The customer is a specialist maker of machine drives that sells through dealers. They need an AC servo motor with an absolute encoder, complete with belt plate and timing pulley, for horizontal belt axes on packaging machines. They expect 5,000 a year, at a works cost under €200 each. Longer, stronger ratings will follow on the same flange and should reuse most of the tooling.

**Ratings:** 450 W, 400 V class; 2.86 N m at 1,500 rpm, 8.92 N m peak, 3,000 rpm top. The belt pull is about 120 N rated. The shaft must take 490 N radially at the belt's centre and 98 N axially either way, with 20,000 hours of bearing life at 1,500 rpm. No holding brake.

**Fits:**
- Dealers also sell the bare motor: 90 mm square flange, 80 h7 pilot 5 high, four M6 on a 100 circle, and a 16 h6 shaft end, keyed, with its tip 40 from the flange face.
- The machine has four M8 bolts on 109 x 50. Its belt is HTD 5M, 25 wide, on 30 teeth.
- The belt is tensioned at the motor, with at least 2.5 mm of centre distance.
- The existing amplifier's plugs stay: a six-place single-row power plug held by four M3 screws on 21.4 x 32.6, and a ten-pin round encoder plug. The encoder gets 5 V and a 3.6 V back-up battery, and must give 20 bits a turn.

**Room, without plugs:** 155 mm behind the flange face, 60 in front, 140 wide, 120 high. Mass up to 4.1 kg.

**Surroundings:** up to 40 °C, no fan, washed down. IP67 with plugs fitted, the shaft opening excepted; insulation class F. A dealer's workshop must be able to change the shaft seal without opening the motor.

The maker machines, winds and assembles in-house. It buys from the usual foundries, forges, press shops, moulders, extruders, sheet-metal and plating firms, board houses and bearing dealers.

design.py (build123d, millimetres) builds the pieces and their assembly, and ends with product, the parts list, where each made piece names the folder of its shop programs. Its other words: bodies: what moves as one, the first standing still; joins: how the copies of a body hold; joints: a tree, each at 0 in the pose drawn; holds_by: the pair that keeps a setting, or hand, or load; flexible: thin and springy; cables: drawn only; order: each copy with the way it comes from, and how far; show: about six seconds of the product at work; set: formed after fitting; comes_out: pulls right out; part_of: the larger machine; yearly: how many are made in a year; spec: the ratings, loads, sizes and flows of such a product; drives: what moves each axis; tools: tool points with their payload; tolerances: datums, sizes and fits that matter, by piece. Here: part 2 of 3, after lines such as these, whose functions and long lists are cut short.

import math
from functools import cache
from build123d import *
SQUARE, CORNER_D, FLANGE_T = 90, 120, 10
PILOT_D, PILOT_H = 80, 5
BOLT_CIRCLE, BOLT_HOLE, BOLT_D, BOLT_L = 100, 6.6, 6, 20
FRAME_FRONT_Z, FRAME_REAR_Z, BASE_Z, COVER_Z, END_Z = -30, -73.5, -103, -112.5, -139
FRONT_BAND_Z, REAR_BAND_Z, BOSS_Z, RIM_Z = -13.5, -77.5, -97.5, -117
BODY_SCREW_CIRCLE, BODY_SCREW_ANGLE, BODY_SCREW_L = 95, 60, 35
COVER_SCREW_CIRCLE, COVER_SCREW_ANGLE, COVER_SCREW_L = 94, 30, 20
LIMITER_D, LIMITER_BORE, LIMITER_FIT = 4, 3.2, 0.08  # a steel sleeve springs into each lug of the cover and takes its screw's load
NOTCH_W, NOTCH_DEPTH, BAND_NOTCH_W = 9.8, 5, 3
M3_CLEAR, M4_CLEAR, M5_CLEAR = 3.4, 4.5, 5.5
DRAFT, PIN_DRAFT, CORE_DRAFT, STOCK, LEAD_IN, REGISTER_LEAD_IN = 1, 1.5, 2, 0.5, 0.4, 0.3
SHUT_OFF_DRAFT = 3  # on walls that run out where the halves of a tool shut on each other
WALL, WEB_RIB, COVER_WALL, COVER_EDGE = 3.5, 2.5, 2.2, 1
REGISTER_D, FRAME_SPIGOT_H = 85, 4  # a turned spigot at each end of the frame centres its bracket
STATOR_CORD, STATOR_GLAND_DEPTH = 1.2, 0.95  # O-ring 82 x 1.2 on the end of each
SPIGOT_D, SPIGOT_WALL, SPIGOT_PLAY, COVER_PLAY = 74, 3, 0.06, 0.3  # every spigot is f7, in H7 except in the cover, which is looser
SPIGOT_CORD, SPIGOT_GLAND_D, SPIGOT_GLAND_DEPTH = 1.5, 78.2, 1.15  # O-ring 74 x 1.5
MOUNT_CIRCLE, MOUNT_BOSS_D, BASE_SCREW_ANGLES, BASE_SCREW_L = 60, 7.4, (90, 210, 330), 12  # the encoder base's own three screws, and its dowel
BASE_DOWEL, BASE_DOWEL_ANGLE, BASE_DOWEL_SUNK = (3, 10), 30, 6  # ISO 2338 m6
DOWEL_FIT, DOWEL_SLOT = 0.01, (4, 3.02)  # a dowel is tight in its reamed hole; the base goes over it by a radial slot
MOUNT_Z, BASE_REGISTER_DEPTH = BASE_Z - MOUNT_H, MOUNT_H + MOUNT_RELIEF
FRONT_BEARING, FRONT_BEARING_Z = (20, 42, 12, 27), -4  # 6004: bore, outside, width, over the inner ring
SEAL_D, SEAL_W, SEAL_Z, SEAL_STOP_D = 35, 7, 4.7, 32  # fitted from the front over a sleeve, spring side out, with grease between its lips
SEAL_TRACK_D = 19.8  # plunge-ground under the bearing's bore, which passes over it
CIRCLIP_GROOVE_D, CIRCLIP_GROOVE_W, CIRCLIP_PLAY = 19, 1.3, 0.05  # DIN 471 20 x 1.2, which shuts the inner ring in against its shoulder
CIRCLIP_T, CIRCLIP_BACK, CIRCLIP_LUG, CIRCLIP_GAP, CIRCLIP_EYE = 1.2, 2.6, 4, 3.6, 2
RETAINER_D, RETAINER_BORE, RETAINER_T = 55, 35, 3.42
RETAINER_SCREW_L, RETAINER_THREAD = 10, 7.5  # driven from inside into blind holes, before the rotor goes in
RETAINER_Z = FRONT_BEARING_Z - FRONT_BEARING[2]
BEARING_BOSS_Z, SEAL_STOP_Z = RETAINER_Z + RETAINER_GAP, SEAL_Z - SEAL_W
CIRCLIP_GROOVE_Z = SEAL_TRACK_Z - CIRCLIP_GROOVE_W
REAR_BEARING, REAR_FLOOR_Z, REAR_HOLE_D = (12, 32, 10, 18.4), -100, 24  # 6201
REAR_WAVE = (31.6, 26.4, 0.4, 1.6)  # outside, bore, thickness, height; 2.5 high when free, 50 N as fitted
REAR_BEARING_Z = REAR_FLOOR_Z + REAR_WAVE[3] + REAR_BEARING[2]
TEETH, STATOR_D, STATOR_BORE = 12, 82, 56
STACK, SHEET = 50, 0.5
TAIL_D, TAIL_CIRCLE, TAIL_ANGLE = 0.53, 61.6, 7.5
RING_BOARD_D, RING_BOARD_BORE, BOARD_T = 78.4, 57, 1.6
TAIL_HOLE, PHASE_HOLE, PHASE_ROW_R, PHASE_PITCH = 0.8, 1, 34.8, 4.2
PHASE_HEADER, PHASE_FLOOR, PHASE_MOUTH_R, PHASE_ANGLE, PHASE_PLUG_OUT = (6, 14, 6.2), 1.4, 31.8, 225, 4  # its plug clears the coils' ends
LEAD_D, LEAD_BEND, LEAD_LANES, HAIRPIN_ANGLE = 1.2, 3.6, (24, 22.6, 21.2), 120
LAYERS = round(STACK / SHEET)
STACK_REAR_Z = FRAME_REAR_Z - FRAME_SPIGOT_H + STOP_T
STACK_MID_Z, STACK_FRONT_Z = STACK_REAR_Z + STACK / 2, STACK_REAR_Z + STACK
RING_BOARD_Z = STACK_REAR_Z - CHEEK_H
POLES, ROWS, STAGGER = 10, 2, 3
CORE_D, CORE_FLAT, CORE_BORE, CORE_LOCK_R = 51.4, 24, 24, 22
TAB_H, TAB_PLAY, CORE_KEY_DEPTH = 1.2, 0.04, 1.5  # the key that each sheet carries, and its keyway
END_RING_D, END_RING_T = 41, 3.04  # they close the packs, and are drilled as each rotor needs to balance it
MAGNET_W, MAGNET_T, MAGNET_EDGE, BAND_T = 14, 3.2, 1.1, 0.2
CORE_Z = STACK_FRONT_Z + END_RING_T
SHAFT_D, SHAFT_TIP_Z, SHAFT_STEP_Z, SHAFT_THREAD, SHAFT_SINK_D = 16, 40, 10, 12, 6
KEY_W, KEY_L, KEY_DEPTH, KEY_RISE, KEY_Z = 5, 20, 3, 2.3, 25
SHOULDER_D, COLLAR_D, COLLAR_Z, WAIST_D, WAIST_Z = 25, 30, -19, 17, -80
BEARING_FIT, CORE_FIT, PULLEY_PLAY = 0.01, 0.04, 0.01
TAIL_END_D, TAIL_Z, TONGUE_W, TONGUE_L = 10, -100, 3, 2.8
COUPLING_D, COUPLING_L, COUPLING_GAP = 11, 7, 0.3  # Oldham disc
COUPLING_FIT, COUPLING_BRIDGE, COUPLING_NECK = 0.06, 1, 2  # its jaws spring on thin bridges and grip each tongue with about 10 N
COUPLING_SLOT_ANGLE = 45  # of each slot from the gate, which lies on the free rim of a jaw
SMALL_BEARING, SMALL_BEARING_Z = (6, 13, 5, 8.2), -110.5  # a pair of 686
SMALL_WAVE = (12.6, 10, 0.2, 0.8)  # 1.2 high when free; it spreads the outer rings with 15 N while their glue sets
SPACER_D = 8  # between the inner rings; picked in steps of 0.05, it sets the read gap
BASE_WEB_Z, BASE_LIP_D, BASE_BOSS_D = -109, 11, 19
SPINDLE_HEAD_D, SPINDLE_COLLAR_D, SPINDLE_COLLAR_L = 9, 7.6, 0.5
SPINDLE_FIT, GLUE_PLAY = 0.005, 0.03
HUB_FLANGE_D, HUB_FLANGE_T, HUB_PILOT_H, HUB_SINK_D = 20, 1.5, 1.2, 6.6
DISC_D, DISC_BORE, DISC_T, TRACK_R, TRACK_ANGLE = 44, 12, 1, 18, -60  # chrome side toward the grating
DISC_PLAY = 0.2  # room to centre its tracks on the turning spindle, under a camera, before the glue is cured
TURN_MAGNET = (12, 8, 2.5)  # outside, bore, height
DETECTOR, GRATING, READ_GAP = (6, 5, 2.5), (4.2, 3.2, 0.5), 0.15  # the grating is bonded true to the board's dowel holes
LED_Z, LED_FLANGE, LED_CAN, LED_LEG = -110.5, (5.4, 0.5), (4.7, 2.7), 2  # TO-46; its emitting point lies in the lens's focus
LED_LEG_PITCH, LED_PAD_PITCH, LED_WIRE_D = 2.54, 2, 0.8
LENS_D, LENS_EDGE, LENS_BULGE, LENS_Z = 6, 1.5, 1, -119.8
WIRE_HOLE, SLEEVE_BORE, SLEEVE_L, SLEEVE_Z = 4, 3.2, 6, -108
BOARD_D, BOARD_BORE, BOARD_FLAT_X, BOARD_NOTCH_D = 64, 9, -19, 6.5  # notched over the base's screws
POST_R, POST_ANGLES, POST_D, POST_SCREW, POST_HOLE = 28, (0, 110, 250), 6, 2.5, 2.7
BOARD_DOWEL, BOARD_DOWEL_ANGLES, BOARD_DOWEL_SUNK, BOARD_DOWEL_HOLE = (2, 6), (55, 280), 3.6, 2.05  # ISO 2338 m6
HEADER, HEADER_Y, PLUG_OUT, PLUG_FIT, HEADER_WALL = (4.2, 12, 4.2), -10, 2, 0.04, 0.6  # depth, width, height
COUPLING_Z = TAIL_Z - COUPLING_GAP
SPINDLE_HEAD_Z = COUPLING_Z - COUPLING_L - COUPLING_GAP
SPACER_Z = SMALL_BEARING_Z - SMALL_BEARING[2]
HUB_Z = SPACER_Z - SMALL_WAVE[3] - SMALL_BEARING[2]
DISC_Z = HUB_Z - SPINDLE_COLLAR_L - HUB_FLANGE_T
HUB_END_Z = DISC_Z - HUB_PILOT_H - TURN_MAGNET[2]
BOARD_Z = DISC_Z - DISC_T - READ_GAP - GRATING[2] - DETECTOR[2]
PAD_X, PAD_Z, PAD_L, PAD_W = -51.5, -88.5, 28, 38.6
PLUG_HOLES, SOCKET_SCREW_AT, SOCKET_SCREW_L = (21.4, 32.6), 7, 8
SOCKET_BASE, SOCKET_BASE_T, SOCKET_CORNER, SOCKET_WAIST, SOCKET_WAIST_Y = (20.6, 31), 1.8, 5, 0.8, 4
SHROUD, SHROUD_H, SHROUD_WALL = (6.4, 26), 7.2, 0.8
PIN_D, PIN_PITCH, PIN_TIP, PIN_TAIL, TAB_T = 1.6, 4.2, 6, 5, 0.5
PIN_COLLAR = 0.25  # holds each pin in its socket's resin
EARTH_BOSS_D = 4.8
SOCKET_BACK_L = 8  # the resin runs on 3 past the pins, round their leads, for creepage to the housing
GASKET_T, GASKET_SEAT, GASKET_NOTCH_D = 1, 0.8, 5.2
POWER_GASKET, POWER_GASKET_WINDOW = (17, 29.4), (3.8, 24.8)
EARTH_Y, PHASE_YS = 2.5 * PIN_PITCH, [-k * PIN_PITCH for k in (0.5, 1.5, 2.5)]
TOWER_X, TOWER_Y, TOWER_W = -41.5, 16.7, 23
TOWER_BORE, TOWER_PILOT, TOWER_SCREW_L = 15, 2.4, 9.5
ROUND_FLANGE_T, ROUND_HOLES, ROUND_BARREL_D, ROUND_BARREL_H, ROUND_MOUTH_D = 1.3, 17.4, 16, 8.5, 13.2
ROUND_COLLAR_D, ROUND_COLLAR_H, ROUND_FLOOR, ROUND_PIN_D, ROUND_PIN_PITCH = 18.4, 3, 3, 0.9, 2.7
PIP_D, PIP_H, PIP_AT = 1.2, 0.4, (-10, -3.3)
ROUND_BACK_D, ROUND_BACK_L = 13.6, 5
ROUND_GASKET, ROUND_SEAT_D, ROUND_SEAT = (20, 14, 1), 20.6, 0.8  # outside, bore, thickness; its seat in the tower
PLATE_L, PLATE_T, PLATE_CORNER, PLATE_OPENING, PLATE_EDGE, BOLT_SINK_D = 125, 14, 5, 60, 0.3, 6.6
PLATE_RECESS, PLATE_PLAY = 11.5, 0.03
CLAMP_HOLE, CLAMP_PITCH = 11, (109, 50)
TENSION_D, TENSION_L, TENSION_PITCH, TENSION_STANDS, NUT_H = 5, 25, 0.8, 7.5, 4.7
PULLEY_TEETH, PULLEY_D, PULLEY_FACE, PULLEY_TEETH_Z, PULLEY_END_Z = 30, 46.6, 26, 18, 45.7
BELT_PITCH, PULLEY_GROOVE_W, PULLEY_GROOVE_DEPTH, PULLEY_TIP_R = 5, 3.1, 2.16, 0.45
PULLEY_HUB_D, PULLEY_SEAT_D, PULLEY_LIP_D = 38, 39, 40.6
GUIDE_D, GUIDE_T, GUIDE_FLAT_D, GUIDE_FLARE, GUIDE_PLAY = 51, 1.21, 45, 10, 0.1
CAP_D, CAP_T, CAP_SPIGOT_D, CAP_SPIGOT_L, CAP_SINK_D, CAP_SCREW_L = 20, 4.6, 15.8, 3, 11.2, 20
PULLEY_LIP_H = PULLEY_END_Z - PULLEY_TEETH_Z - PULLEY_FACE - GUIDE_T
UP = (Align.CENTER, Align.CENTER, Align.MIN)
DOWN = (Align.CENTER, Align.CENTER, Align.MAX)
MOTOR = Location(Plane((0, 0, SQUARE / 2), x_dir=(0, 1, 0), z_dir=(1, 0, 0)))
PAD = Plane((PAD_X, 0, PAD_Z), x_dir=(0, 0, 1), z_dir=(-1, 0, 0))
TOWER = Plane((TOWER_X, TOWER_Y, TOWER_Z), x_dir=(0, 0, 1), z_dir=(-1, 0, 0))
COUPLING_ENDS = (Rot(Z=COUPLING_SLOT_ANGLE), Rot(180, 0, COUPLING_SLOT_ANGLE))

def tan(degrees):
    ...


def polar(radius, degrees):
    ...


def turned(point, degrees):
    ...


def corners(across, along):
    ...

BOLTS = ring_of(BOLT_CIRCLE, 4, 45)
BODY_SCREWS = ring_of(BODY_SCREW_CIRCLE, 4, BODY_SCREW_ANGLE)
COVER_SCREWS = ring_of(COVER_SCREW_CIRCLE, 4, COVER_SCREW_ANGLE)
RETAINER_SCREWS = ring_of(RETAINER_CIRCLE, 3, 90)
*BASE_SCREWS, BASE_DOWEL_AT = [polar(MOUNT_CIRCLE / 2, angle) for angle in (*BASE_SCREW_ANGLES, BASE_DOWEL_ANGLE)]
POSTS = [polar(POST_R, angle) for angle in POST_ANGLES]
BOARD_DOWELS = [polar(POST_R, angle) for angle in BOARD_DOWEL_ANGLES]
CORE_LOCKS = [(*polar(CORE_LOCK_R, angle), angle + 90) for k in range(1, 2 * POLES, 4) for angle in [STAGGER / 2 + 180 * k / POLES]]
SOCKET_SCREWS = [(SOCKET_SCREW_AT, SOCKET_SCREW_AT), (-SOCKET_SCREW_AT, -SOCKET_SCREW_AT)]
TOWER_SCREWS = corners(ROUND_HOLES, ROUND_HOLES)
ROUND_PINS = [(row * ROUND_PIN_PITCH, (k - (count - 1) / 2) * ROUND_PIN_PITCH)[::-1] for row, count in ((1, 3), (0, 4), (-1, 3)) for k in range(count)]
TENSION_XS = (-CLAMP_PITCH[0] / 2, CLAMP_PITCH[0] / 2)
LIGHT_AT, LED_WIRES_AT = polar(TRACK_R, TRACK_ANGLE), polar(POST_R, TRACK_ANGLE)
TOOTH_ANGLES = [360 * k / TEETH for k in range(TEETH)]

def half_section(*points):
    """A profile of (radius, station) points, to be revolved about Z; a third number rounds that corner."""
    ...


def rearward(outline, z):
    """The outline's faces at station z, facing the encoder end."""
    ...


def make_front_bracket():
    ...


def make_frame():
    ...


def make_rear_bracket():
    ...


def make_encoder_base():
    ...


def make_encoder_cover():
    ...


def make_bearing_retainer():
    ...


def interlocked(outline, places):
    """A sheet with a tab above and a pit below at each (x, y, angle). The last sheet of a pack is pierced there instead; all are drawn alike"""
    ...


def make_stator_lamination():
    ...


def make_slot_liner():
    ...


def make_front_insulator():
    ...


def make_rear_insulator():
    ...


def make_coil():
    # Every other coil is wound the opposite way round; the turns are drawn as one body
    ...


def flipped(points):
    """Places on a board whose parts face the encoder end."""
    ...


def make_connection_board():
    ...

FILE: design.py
# Rotor


def shaft_steps():
    """Diameter and rear station of each step of the shaft, from the tip back."""
    return [(SHAFT_D - PULLEY_PLAY, SHAFT_STEP_Z), (SEAL_TRACK_D, CIRCLIP_GROOVE_Z), (FRONT_BEARING[0] + BEARING_FIT, RETAINER_Z), (SHOULDER_D, COLLAR_Z), (COLLAR_D, CORE_Z),
            (CORE_BORE + CORE_FIT, WAIST_Z), (WAIST_D, REAR_BEARING_Z), (REAR_BEARING[0] + BEARING_FIT, REAR_BEARING_Z - REAR_BEARING[2] - 0.6), (TAIL_END_D, TAIL_Z - TONGUE_L)]


def shaft_outline(stock=None):
    """The steps as (radius, station) points with a lead-in on each; stock names what is left on a diameter for grinding."""
    outline, front, last_r = [], SHAFT_TIP_Z, 0
    for diameter, rear in shaft_steps():
        r, more = diameter / 2, (stock or {}).get(diameter, 0)
        outline += [(max(r - LEAD_IN, last_r), front), (r + more, front - LEAD_IN - more)] if front > CORE_Z else [(r + more, front)]
        outline += [(r + more, rear)] if rear > CORE_Z else [(r + more, rear + LEAD_IN + more), (r - LEAD_IN, rear)]
        front, last_r = rear, r + more
    return list(dict.fromkeys(outline))


def make_shaft():
    with BuildPart() as shaft:
        revolve(half_section((0, SHAFT_TIP_Z), *shaft_outline(), (0, TAIL_Z - TONGUE_L)), Axis.Z)
        # The circlip's groove
        with Locations((0, 0, CIRCLIP_GROOVE_Z)):
            add(tube(SHOULDER_D, CIRCLIP_GROOVE_D, CIRCLIP_GROOVE_W), mode=Mode.SUBTRACT)
        with BuildSketch(Plane((0, SHAFT_D / 2, KEY_Z), x_dir=(0, 0, 1), z_dir=(0, 1, 0))):
            SlotOverall(KEY_L, KEY_W)
        extrude(amount=-KEY_DEPTH, mode=Mode.SUBTRACT)
        # The rotor packs' keyway, open to the rear
        with BuildSketch(Plane((0, CORE_BORE / 2 - CORE_KEY_DEPTH, (STACK_FRONT_Z + WAIST_Z) / 2), x_dir=(0, 0, 1), z_dir=(0, 1, 0))):
            SlotCenterToCenter(STACK_FRONT_Z - WAIST_Z, KEY_W)
        extrude(amount=2 * CORE_KEY_DEPTH, mode=Mode.SUBTRACT)
        with Locations((0, 0, SHAFT_TIP_Z)):
            CounterSinkHole(2.5, SHAFT_SINK_D / 2, SHAFT_THREAD, 90)
        # The tongue that drives the encoder
        with Locations(*[(0, side * (TONGUE_W + TAIL_END_D) / 2, TAIL_Z) for side in (1, -1)]):
            Box(2 * TAIL_END_D, TAIL_END_D, TONGUE_L, align=DOWN, mode=Mode.SUBTRACT)
    return shaft.part


def rotor_outline():
    with BuildSketch() as outline:
        Circle(CORE_D / 2)
        with PolarLocations(CORE_FLAT + MAGNET_T / 2, POLES, STAGGER / 2):
            Rectangle(MAGNET_T, MAGNET_W + 0.1, mode=Mode.SUBTRACT)
        Circle(CORE_BORE / 2, mode=Mode.SUBTRACT)
        with Locations((CORE_BORE / 2, 0)):
            RectangleRounded(2 * TAB_H, KEY_W - TAB_PLAY, 0.3)
    return outline.sketch


def make_rotor_lamination():
    return interlocked(rotor_outline(), CORE_LOCKS)


def make_end_ring():
    return tube(END_RING_D, CORE_BORE, END_RING_T)


def make_magnet():
    with BuildPart() as magnet:
        with BuildSketch():
            with BuildLine():
                Polyline((MAGNET_EDGE, MAGNET_W / 2), (0, MAGNET_W / 2), (0, -MAGNET_W / 2), (MAGNET_EDGE, -MAGNET_W / 2))
                ThreePointArc((MAGNET_EDGE, -MAGNET_W / 2), (MAGNET_T, 0), (MAGNET_EDGE, MAGNET_W / 2))
            make_face()
        extrude(amount=STACK / ROWS, dir=(0, 0, 1))
    return magnet.part


def tube(outside, bore, height):
    with BuildPart() as ring:
        Cylinder(outside / 2, height, align=UP)
        Hole(bore / 2)
    return ring.part


def make_magnet_band():
    return tube(2 * (CORE_FLAT + MAGNET_T + BAND_T), 2 * (CORE_FLAT + MAGNET_T), STACK)


# Encoder


def coupling_slot(length):
    """A deep slot along X from the disc's front end, as moulded: tapered, with a lead-in."""
    neck, end, mouth, lean = COUPLING_NECK / 2, COUPLING_L / 2, TONGUE_W / 2 + LEAD_IN, tan(SHUT_OFF_DRAFT)
    knee = neck + (COUPLING_L - COUPLING_BRIDGE - mouth + neck) * lean / (1 - lean)
    side = [(neck, COUPLING_BRIDGE - end), (knee, end - mouth + knee), (mouth, end)]
    with BuildPart() as slot:
        with BuildSketch(Plane.YZ):
            Polygon(*side, *[(-x, z) for x, z in reversed(side)], align=None)
        extrude(amount=length / 2, both=True)
    return slot.part


def coupling_moulding():
    """The disc with a slot from each end, at right angles to each other."""
    slot = coupling_slot(2 * COUPLING_D)
    with BuildPart() as disc:
        revolve(half_section((0, -COUPLING_L / 2), (COUPLING_D / 2 - 0.07, -COUPLING_L / 2), (COUPLING_D / 2, 0), (COUPLING_D / 2 - 0.07, COUPLING_L / 2), (0, COUPLING_L / 2)), Axis.Z)
        with Locations(*COUPLING_ENDS):
            add(slot, mode=Mode.SUBTRACT)
    return disc.part


def make_coupling_disc():
    with BuildPart() as disc:
        add(coupling_moulding())
        # Milled: the lands that grip the tongues
        with Locations(*[end * Pos(0, 0, COUPLING_L / 2) for end in COUPLING_ENDS]):
            Box(2 * COUPLING_D, TONGUE_W - COUPLING_FIT, TONGUE_L, align=DOWN, mode=Mode.SUBTRACT)
    return disc.part


def spindle_outline(stock=0):
    head, collar, r = SPINDLE_HEAD_D / 2, SPINDLE_COLLAR_D / 2, (SMALL_BEARING[0] + SPINDLE_FIT) / 2 + stock
    under = SMALL_BEARING_Z + SPINDLE_COLLAR_L
    return [(0, SPINDLE_HEAD_Z + TONGUE_L), (head, SPINDLE_HEAD_Z + TONGUE_L), (head, under), (collar, under), (collar, SMALL_BEARING_Z), (r, SMALL_BEARING_Z),
            (r, HUB_END_Z + LEAD_IN), (r - LEAD_IN, HUB_END_Z), (0, HUB_END_Z)]


def make_encoder_spindle():
    with BuildPart() as spindle:
        revolve(half_section(*spindle_outline()), Axis.Z)
        with Locations(*[(side * (TONGUE_W + SPINDLE_HEAD_D) / 2, 0, SPINDLE_HEAD_Z) for side in (1, -1)]):
            Box(SPINDLE_HEAD_D, 2 * SPINDLE_HEAD_D, TONGUE_L, align=UP, mode=Mode.SUBTRACT)
    return spindle.part


def hub_outline():
    nose, flange, pilot, seat = SPINDLE_COLLAR_D / 2, HUB_FLANGE_D / 2, (DISC_BORE - DISC_PLAY) / 2, TURN_MAGNET[1] / 2 - 0.02
    return [(nose, HUB_Z), (nose, DISC_Z + HUB_FLANGE_T), (flange, DISC_Z + HUB_FLANGE_T), (flange, DISC_Z), (pilot, DISC_Z), (pilot, DISC_Z - HUB_PILOT_H), (seat, DISC_Z - HUB_PILOT_H), (seat, HUB_END_Z)]


def make_disc_hub():
    with BuildPart() as hub:
        revolve(half_section((0, HUB_Z), *hub_outline(), (0, HUB_END_Z)), Axis.Z)
        with Locations((0, 0, HUB_Z)):
            CounterSinkHole((SMALL_BEARING[0] + GLUE_PLAY) / 2, HUB_SINK_D / 2, HUB_Z - HUB_END_Z, 90)
    return hub.part


def make_code_disc():
    return tube(DISC_D, DISC_BORE, DISC_T)


def make_turn_magnet():
    return tube(*TURN_MAGNET)


def make_detector():
    with BuildPart() as detector:
        Box(*DETECTOR, align=UP)
    return detector.part


def make_grating():
    with BuildPart() as grating:
        Box(*GRATING, align=UP)
    return grating.part


def make_led():
    with BuildPart() as led:
        for diameter, height in (LED_FLANGE, LED_CAN):
            Cylinder(diameter / 2, height, align=UP)
        fillet(led.edges().group_by(Axis.Z)[-1], 0.3)
        with GridLocations(LED_LEG_PITCH, 0, 2, 1):
            Cylinder(0.225, LED_LEG, align=DOWN)
    return led.part


def make_lens():
    with BuildPart() as lens:
        radius = (LENS_D**2 / 4 + LENS_BULGE**2) / (2 * LENS_BULGE)
        with BuildSketch(Plane.XZ):
            with BuildLine():
                Polyline((0, LENS_EDGE + LENS_BULGE), (0, 0), (LENS_D / 2, 0), (LENS_D / 2, LENS_EDGE))
                RadiusArc((0, LENS_EDGE + LENS_BULGE), (LENS_D / 2, LENS_EDGE), radius)
            make_face()
        revolve(axis=Axis.Z)
    return lens.part


def make_encoder_board():
    with BuildPart() as board:
        Cylinder(BOARD_D / 2, BOARD_T, align=UP)
        split(bisect_by=Plane.YZ.offset(BOARD_FLAT_X), keep=Keep.TOP)
        Hole(BOARD_BORE / 2)
        with Locations(*flipped(POSTS)):
            Hole(POST_HOLE / 2)
        with Locations(*flipped(BOARD_DOWELS)):
            Hole(BOARD_DOWEL_HOLE / 2)
        with Locations(*flipped(BASE_SCREWS)):
            Hole(BOARD_NOTCH_D / 2)
    return board.part


def keyed_header(size, floor):
    """A side-entry header with its mouth toward -X, and a slot for its plug's rib."""
    depth, width, height = size
    corner = (Align.MIN, Align.CENTER, Align.MIN)
    with BuildPart() as header:
        Box(depth, width, height, align=corner)
        with Locations((0, 0, floor)):
            Box(depth - 1, width - 1.6, height - floor - HEADER_WALL, align=corner, mode=Mode.SUBTRACT)
        with Locations((0, width / 4, height - HEADER_WALL)):
            Box(depth - 1, 1, HEADER_WALL, align=corner, mode=Mode.SUBTRACT)
    return header.part


def keyed_plug(size, floor, out):
    depth, width, height = size
    corner = (Align.MIN, Align.CENTER, Align.MIN)
    with BuildPart() as plug:
        with Locations((-out, 0, floor)):
            Box(depth - 1 + out, width - 1.6 + PLUG_FIT, height - floor - HEADER_WALL, align=corner)
        with Locations((-out, width / 4, height - HEADER_WALL)):
            Box(depth - 1 + out, 0.9, HEADER_WALL - 0.1, align=corner)
    return plug.part


def make_harness_header():
    return keyed_header(HEADER, HEADER_WALL)


def make_harness_plug():
    return keyed_plug(HEADER, HEADER_WALL, PLUG_OUT)


def make_phase_header():
    return keyed_header(PHASE_HEADER, PHASE_FLOOR)


def make_phase_plug():
    return keyed_plug(PHASE_HEADER, PHASE_FLOOR, PHASE_PLUG_OUT)


# Sockets, each drawn on its seat with Z pointing out of the motor


def power_gasket_outline():
    with BuildSketch() as outline:
        RectangleRounded(*POWER_GASKET, SOCKET_CORNER)
        with Locations(*[(x + math.copysign(1, x), y) for x, y in SOCKET_SCREWS]):
            SlotCenterToCenter(2, GASKET_NOTCH_D, mode=Mode.SUBTRACT)
    return outline.sketch


def make_power_gasket():
    with BuildPart() as gasket:
        with BuildSketch():
            add(power_gasket_outline())
            RectangleRounded(*POWER_GASKET_WINDOW, 1, mode=Mode.SUBTRACT)
        extrude(amount=GASKET_T)
    return gasket.part


def make_power_pin():
    with BuildPart() as pin:
        with Locations((0, 0, -PIN_TAIL)):
            Cylinder(PIN_D / 2, PIN_TAIL + PIN_TIP, align=UP)
        fillet(pin.edges().group_by(Axis.Z)[-1], 0.7)
        Cylinder(PIN_D / 2 + PIN_COLLAR, 1)
    return pin.part


def make_earth_contact():
    with BuildPart() as contact:
        with BuildSketch(Plane.XY.offset(SOCKET_BASE_T)):
            with Locations(SOCKET_SCREWS[0]):
                Circle(3.3)
            with Locations((SOCKET_SCREW_AT - 0.8, EARTH_Y - 1.2)):
                Circle(3.3)
            with Locations((0, EARTH_Y)):
                Rectangle(SOCKET_SCREW_AT - 1, 3, align=(Align.MIN, Align.CENTER))
        extrude(amount=TAB_T)
        # A boss through the socket's base, so that the screw clamps metal on metal
        with Locations(SOCKET_SCREWS[0]):
            Cylinder(EARTH_BOSS_D / 2, SOCKET_BASE_T, align=UP)
            Hole(1.6)
        with Locations((0, EARTH_Y, SOCKET_BASE_T)):
            Cylinder(PIN_D / 2, PIN_TIP + 0.6 - SOCKET_BASE_T, align=UP)
        fillet(contact.edges().group_by(Axis.Z)[-1], 0.7)
    return contact.part


def make_power_socket():
    floor, (x, y) = SOCKET_BASE_T + TAB_T + 0.5, corners(*SOCKET_BASE)[0]
    with BuildPart() as socket:
        with BuildSketch() as outline:
            Polygon((x, y), (-x, y), (-x, SOCKET_WAIST_Y), (SOCKET_WAIST - x, 0), (SOCKET_WAIST - x, -y), (x, -y), align=None)
            fillet(outline.vertices(), SOCKET_CORNER)
        extrude(amount=SOCKET_BASE_T)
        chamfer(socket.edges().group_by(Axis.Z)[-1], 0.4)
        extrude(offset(power_gasket_outline(), 0.25, mode=Mode.PRIVATE), GASKET_SEAT, mode=Mode.SUBTRACT)
        with BuildSketch(Plane.XY.offset(SOCKET_BASE_T)):
            RectangleRounded(*SHROUD, 0.6)
            with Locations((-SHROUD[0] / 2, EARTH_Y + 1)):
                Rectangle(1.6, 1.2)
        extrude(amount=SHROUD_H - SOCKET_BASE_T)
        # Three bays: earth, the empty brake pair, the phases
        with BuildSketch(Plane.XY.offset(floor)):
            Rectangle(SHROUD[0] - 2 * SHROUD_WALL, SHROUD[1] - 2 * SHROUD_WALL)
        extrude(amount=SHROUD_H, mode=Mode.SUBTRACT)
        with Locations((0, 0, floor), (0, 2 * PIN_PITCH, floor)):
            Box(SHROUD[0] - 1, 0.6, SHROUD_H - floor - 1.5, align=UP)
        with Locations((0, 0, GASKET_SEAT)):
            Box(POWER_GASKET_WINDOW[0] - 0.8, POWER_GASKET_WINDOW[1] - 0.6, GASKET_SEAT + SOCKET_BACK_L, align=DOWN)
        with Locations(*SOCKET_SCREWS):
            Hole(1.6)
        with Locations(*[(0, place) for place in PHASE_YS]):
            add(make_power_pin(), mode=Mode.SUBTRACT)
            Cylinder(PIN_D / 2, SOCKET_BACK_L, align=DOWN, mode=Mode.SUBTRACT)
        add(make_earth_contact(), mode=Mode.SUBTRACT)
    return socket.part


def make_encoder_gasket():
    return tube(*ROUND_GASKET)

def make_encoder_socket():
    with BuildPart() as socket:
        with BuildSketch():
            RectangleRounded(TOWER_W, TOWER_W, 2.5)
        extrude(amount=ROUND_FLANGE_T)
        r, mouth, collar = ROUND_BARREL_D / 2, ROUND_MOUTH_D / 2, ROUND_COLLAR_D / 2
        revolve(half_section((0, -ROUND_BACK_L), (ROUND_BACK_D / 2, -ROUND_BACK_L), (ROUND_BACK_D / 2, ROUND_FLANGE_T), (collar, ROUND_FLANGE_T), (collar, ROUND_COLLAR_H), (r, ROUND_COLLAR_H + 0.6),
                             (r, ROUND_BARREL_H - 0.5), (r - 0.5, ROUND_BARREL_H), (mouth, ROUND_BARREL_H), (mouth, ROUND_FLOOR), (0, ROUND_FLOOR)), Axis.Z)
        # Locking lugs outside, a key inside
        with Locations((0, 0, ROUND_BARREL_H - 2.5)):
            with PolarLocations(r, 3, 90):
                Box(1.4, 3, 1.6)
        with Locations((0, mouth, ROUND_FLOOR)):
            Box(1.4, 1.6, ROUND_BARREL_H - ROUND_FLOOR - 1, align=UP)
        with Locations((*PIP_AT, ROUND_FLANGE_T)):
            Cylinder(PIP_D / 2, PIP_H, align=UP)
        with Locations(*TOWER_SCREWS):
            Hole(1.6)
        with Locations(*ROUND_PINS):
            add(make_encoder_pin(), mode=Mode.SUBTRACT)
    return socket.part


def make_encoder_pin():
    with BuildPart() as pin:
        with Locations((0, 0, -ROUND_BACK_L - 2)):
            Cylinder(ROUND_PIN_D / 2, ROUND_BACK_L + ROUND_BARREL_H - 0.5, align=UP)
        fillet(pin.edges().group_by(Axis.Z)[-1], 0.4)
        Cylinder(ROUND_PIN_D / 2 + PIN_COLLAR, 1)
    return pin.part


# Belt plate and pulley


def make_plate():
    with BuildPart() as plate:
        with BuildSketch() as outline:
            Rectangle(PLATE_L, SQUARE)
            chamfer(outline.vertices().group_by(Axis.Y)[0], PLATE_CORNER)
        extrude(amount=PLATE_T)
        with Locations(Plane.YX):
            CounterBoreHole(PLATE_OPENING / 2, (PILOT_D + PLATE_PLAY) / 2, PLATE_RECESS)
        with GridLocations(*CLAMP_PITCH, 2, 2):
            Hole(CLAMP_HOLE / 2)
        chamfer(plate.edges().group_by(Axis.Z)[0] + plate.edges().group_by(Axis.Z)[-1], PLATE_EDGE)
        with Locations(*[(x, y, PLATE_T) for x, y in BOLTS]):
            CounterSinkHole(BOLT_D / 2, BOLT_SINK_D / 2, counter_sink_angle=90)
        # Each tension screw reaches into a clamp hole, to bear on the machine's bolt
        with Locations(*[Plane((x, SQUARE / 2, PLATE_T / 2), z_dir=(0, 1, 0)) for x in TENSION_XS]):
            Cylinder(TENSION_D / 2, (SQUARE - CLAMP_PITCH[1]) / 2, align=DOWN, mode=Mode.SUBTRACT)
    return plate.part


def pulley_outline():
    with BuildSketch() as outline:
        Circle(PULLEY_D / 2)
        with PolarLocations(PULLEY_D / 2, PULLEY_TEETH):
            SlotOverall(2 * PULLEY_GROOVE_DEPTH, PULLEY_GROOVE_W, mode=Mode.SUBTRACT)
        fillet([v for v in outline.vertices() if abs(math.hypot(v.X, v.Y) - PULLEY_D / 2) < 0.01], PULLEY_TIP_R)
    return outline.sketch


def pulley_body(rear_end, front_end):
    """Teeth, hub, bore and keyway; the two ends of the flange seats are given as (radius, station) points."""
    bore, hub, seat = SHAFT_D / 2, PULLEY_HUB_D / 2, PULLEY_SEAT_D / 2
    with BuildPart() as pulley:
        extrude(rearward(pulley_outline(), PULLEY_TEETH_Z + PULLEY_FACE), PULLEY_FACE)
        revolve(half_section((0, SHAFT_STEP_Z), (hub - LEAD_IN, SHAFT_STEP_Z), (hub, SHAFT_STEP_Z + LEAD_IN), *rear_end, (seat, PULLEY_TEETH_Z), *front_end, (0, PULLEY_END_Z)), Axis.Z)
        Hole(bore, depth=2 * PULLEY_END_Z)
        chamfer([e for e in pulley.edges().filter_by(GeomType.CIRCLE) if abs(e.radius - bore) < 0.01], LEAD_IN)
        Box(bore + KEY_RISE, KEY_W, 2 * PULLEY_END_Z, align=(Align.MIN, Align.CENTER, Align.MIN), mode=Mode.SUBTRACT)
    return pulley.part


def make_pulley():
    hub, seat, lip = PULLEY_HUB_D / 2, PULLEY_SEAT_D / 2, PULLEY_LIP_D / 2
    rear, front = PULLEY_TEETH_Z - GUIDE_T, PULLEY_END_Z - PULLEY_LIP_H
    # A lip is rolled over each flange
    return pulley_body([(hub, rear - PULLEY_LIP_H), (lip, rear - PULLEY_LIP_H), (lip, rear), (seat, rear)], [(seat, front), (lip, front), (lip, PULLEY_END_Z)])


def guide_face(rise, out_to):
    """One face of a pulley flange as (radius, height) points: flat, then flared away from the belt."""
    knee = GUIDE_FLAT_D / 2 - rise * tan(GUIDE_FLARE / 2)
    return [(knee, rise), (out_to, rise + (out_to - knee) * tan(GUIDE_FLARE))]


def make_pulley_flange():
    bore = (PULLEY_SEAT_D + GUIDE_PLAY) / 2
    with BuildPart() as flange:
        revolve(half_section((bore, 0), *guide_face(0, GUIDE_D / 2), *reversed(guide_face(GUIDE_T, GUIDE_D / 2)), (bore, GUIDE_T)), Axis.Z)
    return flange.part


def cap_outline():
    r, spigot = CAP_D / 2, CAP_SPIGOT_D / 2
    return [(r - LEAD_IN, CAP_T), (r, CAP_T - LEAD_IN), (r, 0), (spigot, 0), (spigot, LEAD_IN - CAP_SPIGOT_L), (spigot - LEAD_IN, -CAP_SPIGOT_L)]


def make_end_cap():
    with BuildPart() as cap:
        revolve(half_section((0, CAP_T), *cap_outline(), (0, -CAP_SPIGOT_L)), Axis.Z)
        with Locations((0, 0, CAP_T)):
            CounterSinkHole(M5_CLEAR / 2, CAP_SINK_D / 2, counter_sink_angle=90)
    return cap.part


# Standard parts


def socket_screw(d, length, head_d, key):
    with BuildPart() as screw:
        Cylinder(head_d / 2, d, align=UP)
        Cylinder(d / 2, length, align=DOWN)
        chamfer(screw.edges().group_by(Axis.Z)[0] + screw.edges().group_by(Axis.Z)[-1], d / 10)
        with BuildSketch(Plane.XY.offset(d)):
            RegularPolygon(key / 2, 6, major_radius=False)
        extrude(amount=-0.55 * d, mode=Mode.SUBTRACT)
    return screw.part


def pan_screw(d, length, head_d, head_h, point=0.3):
    with BuildPart() as screw:
        Cylinder(head_d / 2, head_h, align=UP)
        fillet(screw.edges().group_by(Axis.Z)[-1], 0.55 * head_h)
        revolve(half_section((0, 0), (d / 2, 0), (d / 2, point - length), (d / 2 - point / 2, -length), (0, -length)), Axis.Z)
        with Locations((0, 0, head_h)):
            with PolarLocations(0, 2, 0, 180):
                Box(0.55 * head_d, 0.22 * d, 0.6 * head_h, align=DOWN, mode=Mode.SUBTRACT)
    return screw.part


def make_cap_screw():
    with BuildPart() as screw:
        revolve(half_section((0, 0), (CAP_SINK_D / 2, 0), (2.5, 2.5 - CAP_SINK_D / 2), (2.5, 0.5 - CAP_SCREW_L), (2, -CAP_SCREW_L), (0, -CAP_SCREW_L)), Axis.Z)
        with BuildSketch():
            RegularPolygon(1.5, 6, major_radius=False)
        extrude(amount=-2.2, mode=Mode.SUBTRACT)
    return screw.part


def hexagon(across, height):
    with BuildPart() as head:
        with BuildSketch():
            RegularPolygon(across / 2, 6, major_radius=False)
        extrude(amount=height)
        r = across / 2
        revolve(half_section((0, 0), (r, 0), (r + 1, 0.6), (r + 1, height - 0.6), (r, height), (0, height)), Axis.Z, mode=Mode.INTERSECT)
    return head.part


def make_tension_screw():
    with BuildPart() as screw:
        Cylinder(TENSION_D / 2, TENSION_L, align=DOWN)
        chamfer(screw.edges().group_by(Axis.Z)[0], 0.6)
        add(hexagon(8, 3.5))
    return screw.part


def make_lock_nut():
    with BuildPart() as nut:
        add(hexagon(8, NUT_H))
        Hole(TENSION_D / 2)
    return nut.part


def inner_ring(size):
    bore, _, width, split_d = size
    with BuildPart() as ring:
        add(tube(split_d, bore, width))
        chamfer([e for e in ring.edges().filter_by(GeomType.CIRCLE) if e.radius < bore / 2 + 0.01], width / 30)
        with Locations((0, 0, width / 2)):
            Torus(split_d / 2 + width / 5, width / 4 + 0.02, mode=Mode.SUBTRACT)
    return ring.part


def outer_ring(size):
    _, outside, width, split_d = size
    with BuildPart() as ring:
        Cylinder(outside / 2, width, align=UP)
        chamfer(ring.edges().filter_by(GeomType.CIRCLE), 0.3)
        Hole(split_d / 2 + 0.05)
        # The row of balls, which runs in the inner ring's groove, is drawn as one ring
        with Locations((0, 0, width / 2)):
            Torus(split_d / 2 + width / 5, width / 4)
    return ring.part


def o_ring(bore, cord):
    with BuildPart() as ring:
        Torus((bore + cord) / 2, cord / 2)
    return ring.part


def make_shaft_seal():
    r, h, w = SEAL_TRACK_D / 2, (SEAL_D - SEAL_TRACK_D) / 2, SEAL_W
    case = [(0.93, 0), (1, 0.1), (1, 0.9), (0.93, 1), (0.76, 1), (0.72, 0.95), (0.72, 0.28)]
    lip = [(0.3, 0.28), (0.25, 0.42), (0.3, 0.56), (0.3, 0.76), (0.36, 0.8), (0.36, 0.88), (0.3, 0.95), (0.23, 0.95), (0, 0.72), (0.205, 0.28), (0.2, 0.19), (0, 0.1), (0, 0.04), (0.22, 0)]
    with BuildPart() as seal:
        revolve(half_section(*[(r + a * h, b * w) for a, b in case], *[(r + a * w, b * w) for a, b in lip]), Axis.Z)
        with Locations((0, 0, 0.66 * w)):
            Torus(r + 0.34 * w, 0.07 * w)
    return seal.part


def make_circlip():
    r, across = CIRCLIP_GROOVE_D / 2, (CIRCLIP_GAP + CIRCLIP_LUG) / 2
    down = math.sqrt((r + CIRCLIP_LUG - CIRCLIP_EYE) ** 2 - across**2)
    with BuildPart() as circlip:
        with BuildSketch() as outline:
            # The ring thins toward its lugs
            with Locations((0, 0.2 * CIRCLIP_BACK)):
                Circle(r + 0.8 * CIRCLIP_BACK)
            with Locations((-across, -0.6 * r), (across, -0.6 * r)):
                Rectangle(CIRCLIP_LUG, r, align=(Align.CENTER, Align.MAX))
            Circle(r + CIRCLIP_LUG, mode=Mode.INTERSECT)
            Circle(r, mode=Mode.SUBTRACT)
            Rectangle(CIRCLIP_GAP, 2 * r, align=(Align.CENTER, Align.MAX), mode=Mode.SUBTRACT)
            fillet(outline.vertices(), 0.4)
        extrude(amount=CIRCLIP_T)
        with Locations((-across, -down), (across, -down)):
            Hole(CIRCLIP_EYE / 2)
    return circlip.part


def wave_washer(size):
    outside, bore, thickness, height = size
    wave = (height - thickness) / 2
    rims = [Edge.make_spline([(*polar(d / 2, a), wave + wave * math.cos(math.radians(3 * a))) for a in range(0, 360, 10)], periodic=True) for d in (bore, outside)]
    with BuildPart() as washer:
        extrude(Face.make_surface_from_curves(*rims), amount=thickness, dir=(0, 0, 1))
    return washer.part


def dowel(d, length):
    with BuildPart() as pin:
        Cylinder((d + DOWEL_FIT) / 2, length, align=UP)
        chamfer(pin.edges().filter_by(GeomType.CIRCLE), d / 10)
    return pin.part


def make_key():
    with BuildPart() as key:
        with BuildSketch():
            SlotOverall(KEY_L, KEY_W)
        extrude(amount=KEY_W)
        chamfer(key.edges().group_by(Axis.Z)[0] + key.edges().group_by(Axis.Z)[-1], 0.3)
    return key.part


# Places


def at(z, xy=(0, 0), turn=0):
    """A place on the motor, with the piece's Z toward the pulley."""
    return MOTOR * Location((*xy, z), (0, 0, turn))


def back(z, xy=(0, 0), turn=0):
    """A place on the motor, with the piece's Z toward the encoder."""
    return at(z, xy, turn) * Rot(180, 0, 0)


def on(seat, xy=(0, 0), lift=0):
    return MOTOR * Location(seat) * Pos(*xy, lift)


def on_plate_edge(x, lift, turn):
    return MOTOR * Location(Plane((x, SQUARE / 2 + lift, PLATE_T / 2), x_dir=(1, 0, 0), z_dir=(0, 1, 0))) * Rot(0, 0, turn)


KEY_ANGLE = 90
HEADER_PLACE = back(BOARD_Z - BOARD_T, (BOARD_FLAT_X + 1, HEADER_Y))
PHASE_PLACE = back(RING_BOARD_Z - BOARD_T, polar(PHASE_MOUTH_R, PHASE_ANGLE), PHASE_ANGLE)
POLE_ANGLES = [KEY_ANGLE + side * STAGGER / 2 + 360 * k / POLES for side in (1, -1) for k in range(POLES)]
SMALL_BEARING_ZS = (SMALL_BEARING_Z, HUB_Z + SMALL_BEARING[2])
PACK = LAYERS // ROWS

if __name__ == "__main__":
    stator_lamination, rotor_lamination, magnet, end_ring = make_stator_lamination(), make_rotor_lamination(), make_magnet(), make_end_ring()
    liner, front_insulator, rear_insulator, coil = make_slot_liner(), make_front_insulator(), make_rear_insulator(), make_coil()
    body_screw, bolt = socket_screw(4, BODY_SCREW_L, 7, 3), socket_screw(BOLT_D, BOLT_L, 10, 5)
    cover_screw, base_screw, retainer_screw = (socket_screw(3, length, 5.5, 2.5) for length in (COVER_SCREW_L, BASE_SCREW_L, RETAINER_SCREW_L))
    socket_pan, tower_pan, board_pan = pan_screw(3, SOCKET_SCREW_L, 5.6, 2.4), pan_screw(2.9, TOWER_SCREW_L, 5.5, 2.4, 2.3), pan_screw(POST_SCREW, 6, 5, 2.1)
    stator_seal, spigot_seal = o_ring(STATOR_D, STATOR_CORD), o_ring(SPIGOT_D, SPIGOT_CORD)
    small_inner, small_outer = inner_ring(SMALL_BEARING), outer_ring(SMALL_BEARING)
    power_pin, encoder_pin, pulley_flange = make_power_pin(), make_encoder_pin(), make_pulley_flange()
    tension_screw, lock_nut = make_tension_screw(), make_lock_nut()
    limiter, board_dowel = tube(LIMITER_D + LIMITER_FIT, LIMITER_BORE, COVER_Z - RIM_Z), dowel(*BOARD_DOWEL)
    assembly = Compound(children=[
        at(0) * make_front_bracket(),  # Front bracket-1
        at(0) * make_frame(),  # Frame-1
        at(0) * make_rear_bracket(),  # Rear bracket-1
        at(0) * make_encoder_base(),  # Encoder base-1
        at(0) * make_encoder_cover(),  # Encoder cover-1
        *[at(-NOTCH_DEPTH, xy) * body_screw for xy in BODY_SCREWS],  # Body screw
        *[back(BOSS_Z, xy) * body_screw for xy in BODY_SCREWS],  # Body screw
        *[back(COVER_Z - STOCK, xy) * base_screw for xy in BASE_SCREWS],  # Base screw
        back(MOUNT_Z + BASE_DOWEL_SUNK, BASE_DOWEL_AT) * dowel(*BASE_DOWEL),  # Base dowel-1
        *[at(RIM_Z, xy) * limiter for xy in COVER_SCREWS],  # Cover sleeve
        *[back(RIM_Z, xy) * cover_screw for xy in COVER_SCREWS],  # Cover screw
        *[at(z + way * (FRAME_SPIGOT_H + STATOR_GLAND_DEPTH / 2)) * stator_seal for z, way in ((FRAME_FRONT_Z, 1), (FRAME_REAR_Z, -1))],  # Frame O-ring
        *[at(z - SPIGOT_GLAND_DEPTH / 2) * spigot_seal for z in (BASE_Z, COVER_Z)],  # Encoder O-ring
        at(SEAL_STOP_Z) * make_shaft_seal(),  # Shaft seal-1
        at(RETAINER_Z) * outer_ring(FRONT_BEARING),  # Front bearing outer ring-1
        at(RETAINER_Z) * inner_ring(FRONT_BEARING),  # Front bearing inner ring-1
        at(FRONT_BEARING_Z) * make_circlip(),  # Shaft circlip-1
        at(RETAINER_Z - RETAINER_T) * make_bearing_retainer(),  # Bearing retainer-1
        *[back(RETAINER_Z - RETAINER_T, xy) * retainer_screw for xy in RETAINER_SCREWS],  # Retainer screw
        back(REAR_BEARING_Z) * outer_ring(REAR_BEARING),  # Rear bearing outer ring-1
        back(REAR_BEARING_Z) * inner_ring(REAR_BEARING),  # Rear bearing inner ring-1
        at(REAR_FLOOR_Z) * wave_washer(REAR_WAVE),  # Wave washer-1
        *[at(STACK_FRONT_Z - SHEET * (k + 1), turn=a) * stator_lamination for a in TOOTH_ANGLES for k in range(LAYERS)],  # Stator lamination
        *[place(STACK_MID_Z, turn=a) * liner for a in TOOTH_ANGLES for place in (at, back)],  # Slot liner
        *[at(STACK_FRONT_Z, turn=a) * front_insulator for a in TOOTH_ANGLES],  # Front insulator
        *[back(STACK_REAR_Z, turn=a) * rear_insulator for a in TOOTH_ANGLES],  # Rear insulator
        *[at(STACK_MID_Z, turn=a) * coil for a in TOOTH_ANGLES],  # Coil
        back(RING_BOARD_Z) * make_connection_board(),  # Connection board-1
        PHASE_PLACE * make_phase_header(),  # Phase header-1
        PHASE_PLACE * make_phase_plug(),  # Phase plug-1
        at(0) * make_shaft(),  # Shaft-1
        *[place(STACK_MID_Z + way * SHEET * k, turn=KEY_ANGLE) * rotor_lamination for place, way in ((at, 1), (back, -1)) for k in range(PACK)],  # Rotor lamination
        *[place(z) * end_ring for place, z in ((at, STACK_FRONT_Z), (back, STACK_REAR_Z))],  # End ring
        *[at(STACK_FRONT_Z - STACK / ROWS * (k // POLES + 1), turn=a) * Pos(CORE_FLAT, 0) * magnet for k, a in enumerate(POLE_ANGLES)],  # Magnet
        at(STACK_REAR_Z) * make_magnet_band(),  # Magnet band-1
        at(COUPLING_Z - COUPLING_L / 2, turn=-COUPLING_SLOT_ANGLE) * make_coupling_disc(),  # Coupling disc-1
        at(0) * make_encoder_spindle(),  # Encoder spindle-1
        *[back(z) * small_outer for z in SMALL_BEARING_ZS],  # Encoder bearing outer ring
        *[back(z) * small_inner for z in SMALL_BEARING_ZS],  # Encoder bearing inner ring
        back(SPACER_Z) * wave_washer(SMALL_WAVE),  # Encoder wave washer-1
        back(SPACER_Z) * tube(SPACER_D, SMALL_BEARING[0] + GLUE_PLAY, SMALL_WAVE[3]),  # Bearing spacer-1
        at(0) * make_disc_hub(),  # Disc hub-1
        back(DISC_Z) * make_code_disc(),  # Code disc-1
        back(DISC_Z - HUB_PILOT_H) * make_turn_magnet(),  # Turn magnet-1
        back(LED_Z, LIGHT_AT, TRACK_ANGLE + 90) * make_led(),  # LED-1
        back(LENS_Z, LIGHT_AT) * make_lens(),  # Lens-1
        back(SLEEVE_Z, LED_WIRES_AT) * tube(WIRE_HOLE - GLUE_PLAY, SLEEVE_BORE, SLEEVE_L),  # Lead sleeve-1
        *[back(BOARD_Z + BOARD_DOWEL_SUNK, xy) * board_dowel for xy in BOARD_DOWELS],  # Board dowel
        back(BOARD_Z) * make_encoder_board(),  # Encoder board-1
        at(BOARD_Z, LIGHT_AT, TRACK_ANGLE) * make_detector(),  # Detector-1
        at(BOARD_Z + DETECTOR[2], LIGHT_AT, TRACK_ANGLE) * make_grating(),  # Grating-1
        *[back(BOARD_Z - BOARD_T, xy) * board_pan for xy in POSTS],  # Board screw
        HEADER_PLACE * make_harness_header(),  # Harness header-1
        HEADER_PLACE * make_harness_plug(),  # Harness plug-1
        on(PAD) * make_power_gasket(),  # Power gasket-1
        on(PAD) * make_power_socket(),  # Power socket-1
        *[on(PAD, (0, y)) * power_pin for y in PHASE_YS],  # Power pin
        on(PAD) * make_earth_contact(),  # Earth contact-1
        on(PAD, SOCKET_SCREWS[1], SOCKET_BASE_T) * tube(7, 3.2, TAB_T),  # Socket washer-1
        *[on(PAD, xy, SOCKET_BASE_T + TAB_T) * socket_pan for xy in SOCKET_SCREWS],  # Power socket screw
        on(TOWER, lift=-ROUND_SEAT) * make_encoder_gasket(),  # Encoder gasket-1
        on(TOWER) * make_encoder_socket(),  # Encoder socket-1
        *[on(TOWER, xy) * encoder_pin for xy in ROUND_PINS],  # Encoder pin
        *[on(TOWER, xy, ROUND_FLANGE_T) * tower_pan for xy in TOWER_SCREWS],  # Encoder socket screw
        at(0) * make_plate(),  # Plate-1
        *[back(-FLANGE_T, xy) * bolt for xy in BOLTS],  # Motor bolt
        *[on_plate_edge(x, TENSION_STANDS, turn) * tension_screw for x, turn in zip(TENSION_XS, (30, 20))],  # Tension screw
        *[on_plate_edge(x, 0, turn) * lock_nut for x, turn in zip(TENSION_XS, (20, 45))],  # Lock nut
        MOTOR * Location(Plane((0, SHAFT_D / 2 - KEY_DEPTH, KEY_Z), x_dir=(0, 0, 1), z_dir=(0, 1, 0))) * make_key(),  # Key-1
        at(0, turn=90) * make_pulley(),  # Pulley-1
        back(PULLEY_TEETH_Z) * pulley_flange,  # Pulley flange-1
        at(PULLEY_TEETH_Z + PULLEY_FACE) * pulley_flange,  # Pulley flange-2
        at(PULLEY_END_Z) * make_end_cap(),  # End cap-1
        at(PULLEY_END_Z + CAP_T) * make_cap_screw(),  # Cap screw-1
    ])


def copies(name, last, first=1):
    return [f"{name}-{k}" for k in range(first, last + 1)]


def world(place, point=(0, 0, 0)):
    return [round(v, 2) for v in (place * Pos(point)).position]


def lead(d, finish, *way):
    """A cable through (point, direction) pairs in the motor's frame."""
    return {"d": d, "finish": finish, "through": [["housing", world(MOTOR, point), [z, x, y]] for point, (x, y, z) in way]}


def phase_lead(k, finish):
    """From a pin of the socket to the phase plug, by a hairpin round the bearing boss, where the three are laced together: slack to plug in before the bracket closes."""
    y, lane, r, across = PHASE_YS[k], LEAD_LANES[k], LEAD_BEND, (k - 1) * PHASE_PITCH
    plug_z = RING_BOARD_Z - BOARD_T - (PHASE_FLOOR + PHASE_HEADER[2] - HEADER_WALL) / 2
    floor_z = plug_z - 2 * r
    join, leave = 180 - math.degrees(math.asin((y + r) / (lane + r))), math.degrees(math.asin((across - r) / (lane + r)))
    inward, outward = (1, 0, 0), (*polar(1, PHASE_ANGLE), 0)
    out_of_socket = [((PAD_X + PIN_TAIL, y, PAD_Z), inward), ((PAD_X + SOCKET_BACK_L, y, PAD_Z), inward), ((-38.5, y, PAD_Z - 1.1), (1, 0, -0.5)), ((polar(lane + r, join)[0], y, floor_z), inward)]
    there = [((*polar(lane, a), floor_z), (*polar(1, a - 90), 0)) for a in (join, 150, HAIRPIN_ANGLE)]
    hairpin = ((*polar(lane, HAIRPIN_ANGLE - math.degrees(r / lane)), floor_z + r), (0, 0, 1))
    home = [((*polar(lane, a), plug_z), (*polar(1, a + 90), 0)) for a in (HAIRPIN_ANGLE, 150, 180, PHASE_ANGLE + leave)]
    into_plug = [((*turned((x, across), PHASE_ANGLE), plug_z), outward) for x in (polar(lane + r, leave)[0], PHASE_MOUTH_R - PHASE_PLUG_OUT)]
    return lead(LEAD_D, finish, *out_of_socket, *there, hairpin, *home, *into_plug)


def led_lead(side, finish):
    """From a leg of the LED, over the base's web and through the sleeve to its pad."""
    leg, crest = (turned((r, side * LED_LEG_PITCH / 2), TRACK_ANGLE) for r in (TRACK_R, (TRACK_R + POST_R) / 2))
    pad, down = (LED_WIRES_AT[0] + side * LED_PAD_PITCH / 2, LED_WIRES_AT[1]), (0, 0, -1)
    return lead(LED_WIRE_D, finish, ((*leg, LED_Z + LED_LEG), (0, 0, 1)), ((*crest, BASE_WEB_Z + 4.5), (*polar(1, TRACK_ANGLE), 0)), ((*pad, SLEEVE_Z - 1), down), ((*pad, BOARD_Z), down))


def stack(tooth):
    return copies("Stator lamination", (tooth + 1) * LAYERS, tooth * LAYERS + 1)


def put(names, way=None, travel=40, **how):
    return {"put": [names] if isinstance(names, str) else names, **({"from": list(way), "travel": travel} if way else {}), **how}


def pack(name, sheets, way):
    """Sheets as the die interlocks them, one onto the next."""
    return {"group": name, "steps": [put(sheets[0]), *(put(sheet, way, 5) for sheet in sheets[1:])]}


def radial(angle):
    return [0, *(round(v, 4) for v in polar(1, angle))]


FRONT, REAR, SIDE, INWARD, TOP = (1, 0, 0), (-1, 0, 0), (0, -1, 0), (0, 1, 0), (0, 0, 1)
CORE = copies("Rotor lamination", LAYERS)
CORE_PACKS = [CORE[:PACK], CORE[PACK:]]
MAGNETS = copies("Magnet", ROWS * POLES)
HARNESS_Z = BOARD_Z - BOARD_T - HEADER[2] / 2
LOOP_Z = END_Z + COVER_WALL + 2.6
FRONT_SEAT_R, FRONT_SEAT_Z = (FRONT_BEARING[0] + BEARING_FIT) / 2, (FRONT_BEARING_Z + RETAINER_Z) / 2

# The liners, insulators and coils are varnished into one body with the packs, and the magnets are bonded
varnished, shrunk, pressed = [], [], [pair for sheets in CORE_PACKS for pair in zip(sheets, sheets[1:])]
for tooth in range(TEETH):
    sheets, n = stack(tooth), tooth + 1
    pressed += zip(sheets, sheets[1:])
    shrunk += [(sheets[LAYERS // 2], "Frame-1")]
    varnished += [(sheets[0], f"Front insulator-{n}"), (sheets[-1], f"Rear insulator-{n}")]
    varnished += [(f"Coil-{n}", other) for other in (f"Front insulator-{n}", f"Slot liner-{2 * n - 1}", f"Slot liner-{2 * n}")]
bonded = [(name, CORE_PACKS[k // POLES][PACK // 2]) for k, name in enumerate(MAGNETS)]
bonded += [("Magnet band-1", "Magnet-1"), ("Code disc-1", "Disc hub-1"), ("Turn magnet-1", "Disc hub-1"), ("Grating-1", "Detector-1"), ("Disc hub-1", "Encoder spindle-1")]
bonded += [(name, "Encoder base-1") for name in (*copies("Encoder bearing outer ring", 2), "LED-1", "Lens-1", "Lead sleeve-1")]  # the sleeve with silicone
locked = [("Cap screw-1", "Shaft-1"), *((name, "Front bracket-1") for name in copies("Retainer screw", 3)), *((name, "Rear bracket-1") for name in copies("Base screw", 3))]  # with thread lock
locked += [(name, "Encoder base-1") for name in copies("Board screw", 3)]
pressed += [(name, "Shaft-1") for name in (*CORE, *copies("End ring", 2), "Front bearing inner ring-1", "Rear bearing inner ring-1")]
pressed += [("Shaft seal-1", "Front bracket-1"), ("Base dowel-1", "Rear bracket-1"), ("Harness plug-1", "Harness header-1"), ("Phase plug-1", "Phase header-1")]
pressed += [*((name, "Encoder spindle-1") for name in copies("Encoder bearing inner ring", 2)), *((name, "Encoder base-1") for name in copies("Board dowel", 2))]
pressed += [(name, "Encoder cover-1") for name in copies("Cover sleeve", 4)]
soldered = [*((name, "Connection board-1") for name in (*copies("Coil", TEETH), "Phase header-1")), ("Detector-1", "Encoder board-1"), ("Harness header-1", "Encoder board-1")]
staked = [*((name, "Connection board-1") for name in copies("Rear insulator", TEETH)), ("Pulley-1", "Pulley flange-1"), ("Pulley-1", "Pulley flange-2")]

segments = [{"group": f"segment {k + 1}", "steps": [
    pack(f"tooth {k + 1}", stack(k), REAR), put(f"@tooth {k + 1}"),
    put(f"Slot liner-{2 * k + 1}", radial(angle + 90), 15), put(f"Slot liner-{2 * k + 2}", radial(angle - 90), 15),
    put(f"Front insulator-{k + 1}", FRONT, 10), put(f"Rear insulator-{k + 1}", REAR, 10), put(f"Coil-{k + 1}", in_place="wound")]} for k, angle in enumerate(TOOTH_ANGLES)]
# Each segment goes square onto its neighbour's tongue, and two half rings close the stator
JOINT_WAYS = [radial(angle - 180 / TEETH + 90) for angle in TOOTH_ANGLES]
half_rings = [{"group": f"half ring {n}", "steps": [put(f"@segment {first + 1}"), *(put(f"@segment {k + 1}", JOINT_WAYS[k], 25) for k in range(first + 1, first + TEETH // 2))]}
              for n, first in ((1, 0), (2, TEETH // 2))]

POWER_SOCKET = "power receptacle, 6 places in a row with 4 contacts, 500 V 10 A, IP67"
ROUND_SOCKET = "round encoder receptacle, 10 pins, CM10 type, IP67"

product = {
    "name": "AC servo motor 450 W with belt plate and timing pulley",
    "yearly": 5000,
    "part_of": "belt-driven machine axis",
    "pieces": {
        "Front bracket": {"folder": "front_bracket", "material": "aluminium A380", "finish": "black paint"},
        "Frame": {"folder": "frame", "material": "aluminium 6063-T6", "finish": "black paint"},
        "Rear bracket": {"folder": "rear_bracket", "material": "aluminium A380", "finish": "black paint"},
        "Encoder base": {"folder": "encoder_base", "material": "aluminium A380", "finish": "black paint"},
        "Encoder cover": {"folder": "encoder_cover", "material": "PBT-GF30", "finish": "black plastic"},
        "Bearing retainer": {"folder": "bearing_retainer", "material": "structural steel S355", "finish": "zinc steel"},
        "Stator lamination": {"folder": "stator_lamination", "material": "electrical steel M400-50A", "finish": "steel"},
        "Slot liner": {"folder": "slot_liner", "material": "PET", "finish": "white plastic"},
        "Front insulator": {"folder": "front_insulator", "material": "PBT-GF30 V0", "finish": "#e8dfc4 plastic"},
        "Rear insulator": {"folder": "rear_insulator", "material": "PBT-GF30 V0", "finish": "#e8dfc4 plastic", "set": True},

        "Connection board": {"folder": "connection_board", "material": "FR4", "finish": "green plastic"},
        "Shaft": {"folder": "shaft", "material": "steel C45", "finish": "bright steel"},
        "Rotor lamination": {"folder": "rotor_lamination", "material": "electrical steel M400-50A", "finish": "steel"},
        "End ring": {"folder": "end_ring", "material": "steel DC01", "finish": "zinc steel"},
        "Coupling disc": {"folder": "coupling_disc", "material": "PPS-GF40", "finish": "black plastic"},
        "Encoder spindle": {"folder": "encoder_spindle", "material": "stainless steel 303", "finish": "stainless steel"},
        "Disc hub": {"folder": "disc_hub", "material": "aluminium 6061-T6", "finish": "aluminium"},
        "Encoder board": {"folder": "encoder_board", "material": "FR4", "finish": "green plastic"},
        "Power gasket": {"folder": "power_gasket", "material": "rubber NBR", "finish": "black rubber"},
        "Encoder gasket": {"folder": "encoder_gasket", "material": "rubber NBR", "finish": "black rubber"},
        "Plate": {"folder": "plate", "material": "aluminium 6061-T6", "finish": "aluminium"},
        "Pulley": {"folder": "pulley", "material": "aluminium 6061-T6", "finish": "aluminium", "set": True},
        "Pulley flange": {"folder": "pulley_flange", "material": "steel DC01", "finish": "zinc steel"},
        "End cap": {"folder": "end_cap", "material": "free-cutting steel 11SMnPb30", "finish": "blackened steel"},
        "Coil": {"bought": f"enamelled copper wire {TAIL_D} mm, grade 2, class F, wound as a stator coil of 81 turns", "material": "copper", "finish": "copper", "grams": 23},
        "Magnet": {"bought": "NdFeB magnet segment N42SH, 14 x 3.2 x 25, nickel plated", "material": "neodymium", "finish": "nickel", "grams": 6.6},
        "Magnet band": {"bought": "glass banding tape 0.2 mm, resin impregnated", "material": "glass fibre", "finish": "#d9cfa0 plastic", "grams": 3},
        "Front bearing outer ring": {"bought": "BEARING 6004"},
        "Front bearing inner ring": {"bought": "BEARING 6004"},
        "Rear bearing outer ring": {"bought": "BEARING 6201"},
        "Rear bearing inner ring": {"bought": "BEARING 6201"},
        "Encoder bearing outer ring": {"bought": "BEARING 686"},
        "Encoder bearing inner ring": {"bought": "BEARING 686"},
        "Wave washer": {"bought": "wave spring washer for bearing 6201, 31.6 x 26.4 x 0.4, 50 N", "material": "spring steel", "finish": "bright steel", "grams": 0.74, "flexible": True},
        "Encoder wave washer": {"bought": "wave spring washer for bearing 686, 12.6 x 10 x 0.2, 15 N", "material": "spring steel", "finish": "bright steel", "grams": 0.07, "flexible": True},
        "Bearing spacer": {"bought": "precision shim ring 6 x 8 x 0.8, steel", "material": "steel", "finish": "bright steel", "grams": 0.14},
        "Shaft circlip": {"bought": "shaft circlip DIN 471 20 x 1.2, groove 19 x 1.3", "material": "spring steel", "finish": "blackened spring steel", "grams": 1.3, "flexible": True},
        "Shaft seal": {"bought": "rotary shaft seal 20 x 35 x 7, type AS, nbr", "material": "rubber", "finish": "black rubber", "grams": 10},
        "Frame O-ring": {"bought": f"ORING {STATOR_D}x{STATOR_CORD}"},
        "Encoder O-ring": {"bought": f"ORING {SPIGOT_D}x{SPIGOT_CORD}"},
        "Key": {"bought": "parallel key DIN6885 A 5 x 5 x 20, steel C45", "material": "steel C45", "finish": "bright steel", "grams": 3.7},
        "Code disc": {"bought": "chrome-on-glass absolute code disc 44 x 12 x 1, 20 bits interpolated", "material": "glass", "finish": "clear", "grams": 3.5},
        "Grating": {"bought": "chrome-on-glass reticle for the code disc", "material": "glass", "finish": "clear", "grams": 0.05},
        "Detector": {"bought": "photodiode array with interpolator, optical QFN package, 3.3 V", "material": "epoxy", "finish": "black plastic", "grams": 0.2},
        "Turn magnet": {"bought": "ring magnet 12 x 8 x 2.5, magnetised across, neodymium", "material": "neodymium", "finish": "nickel", "grams": 1.2},
        "LED": {"bought": "point-source LED, red, 20 mA, TO-46 can with a flat window, to 125 C", "material": "steel", "finish": "gold", "grams": 0.2},
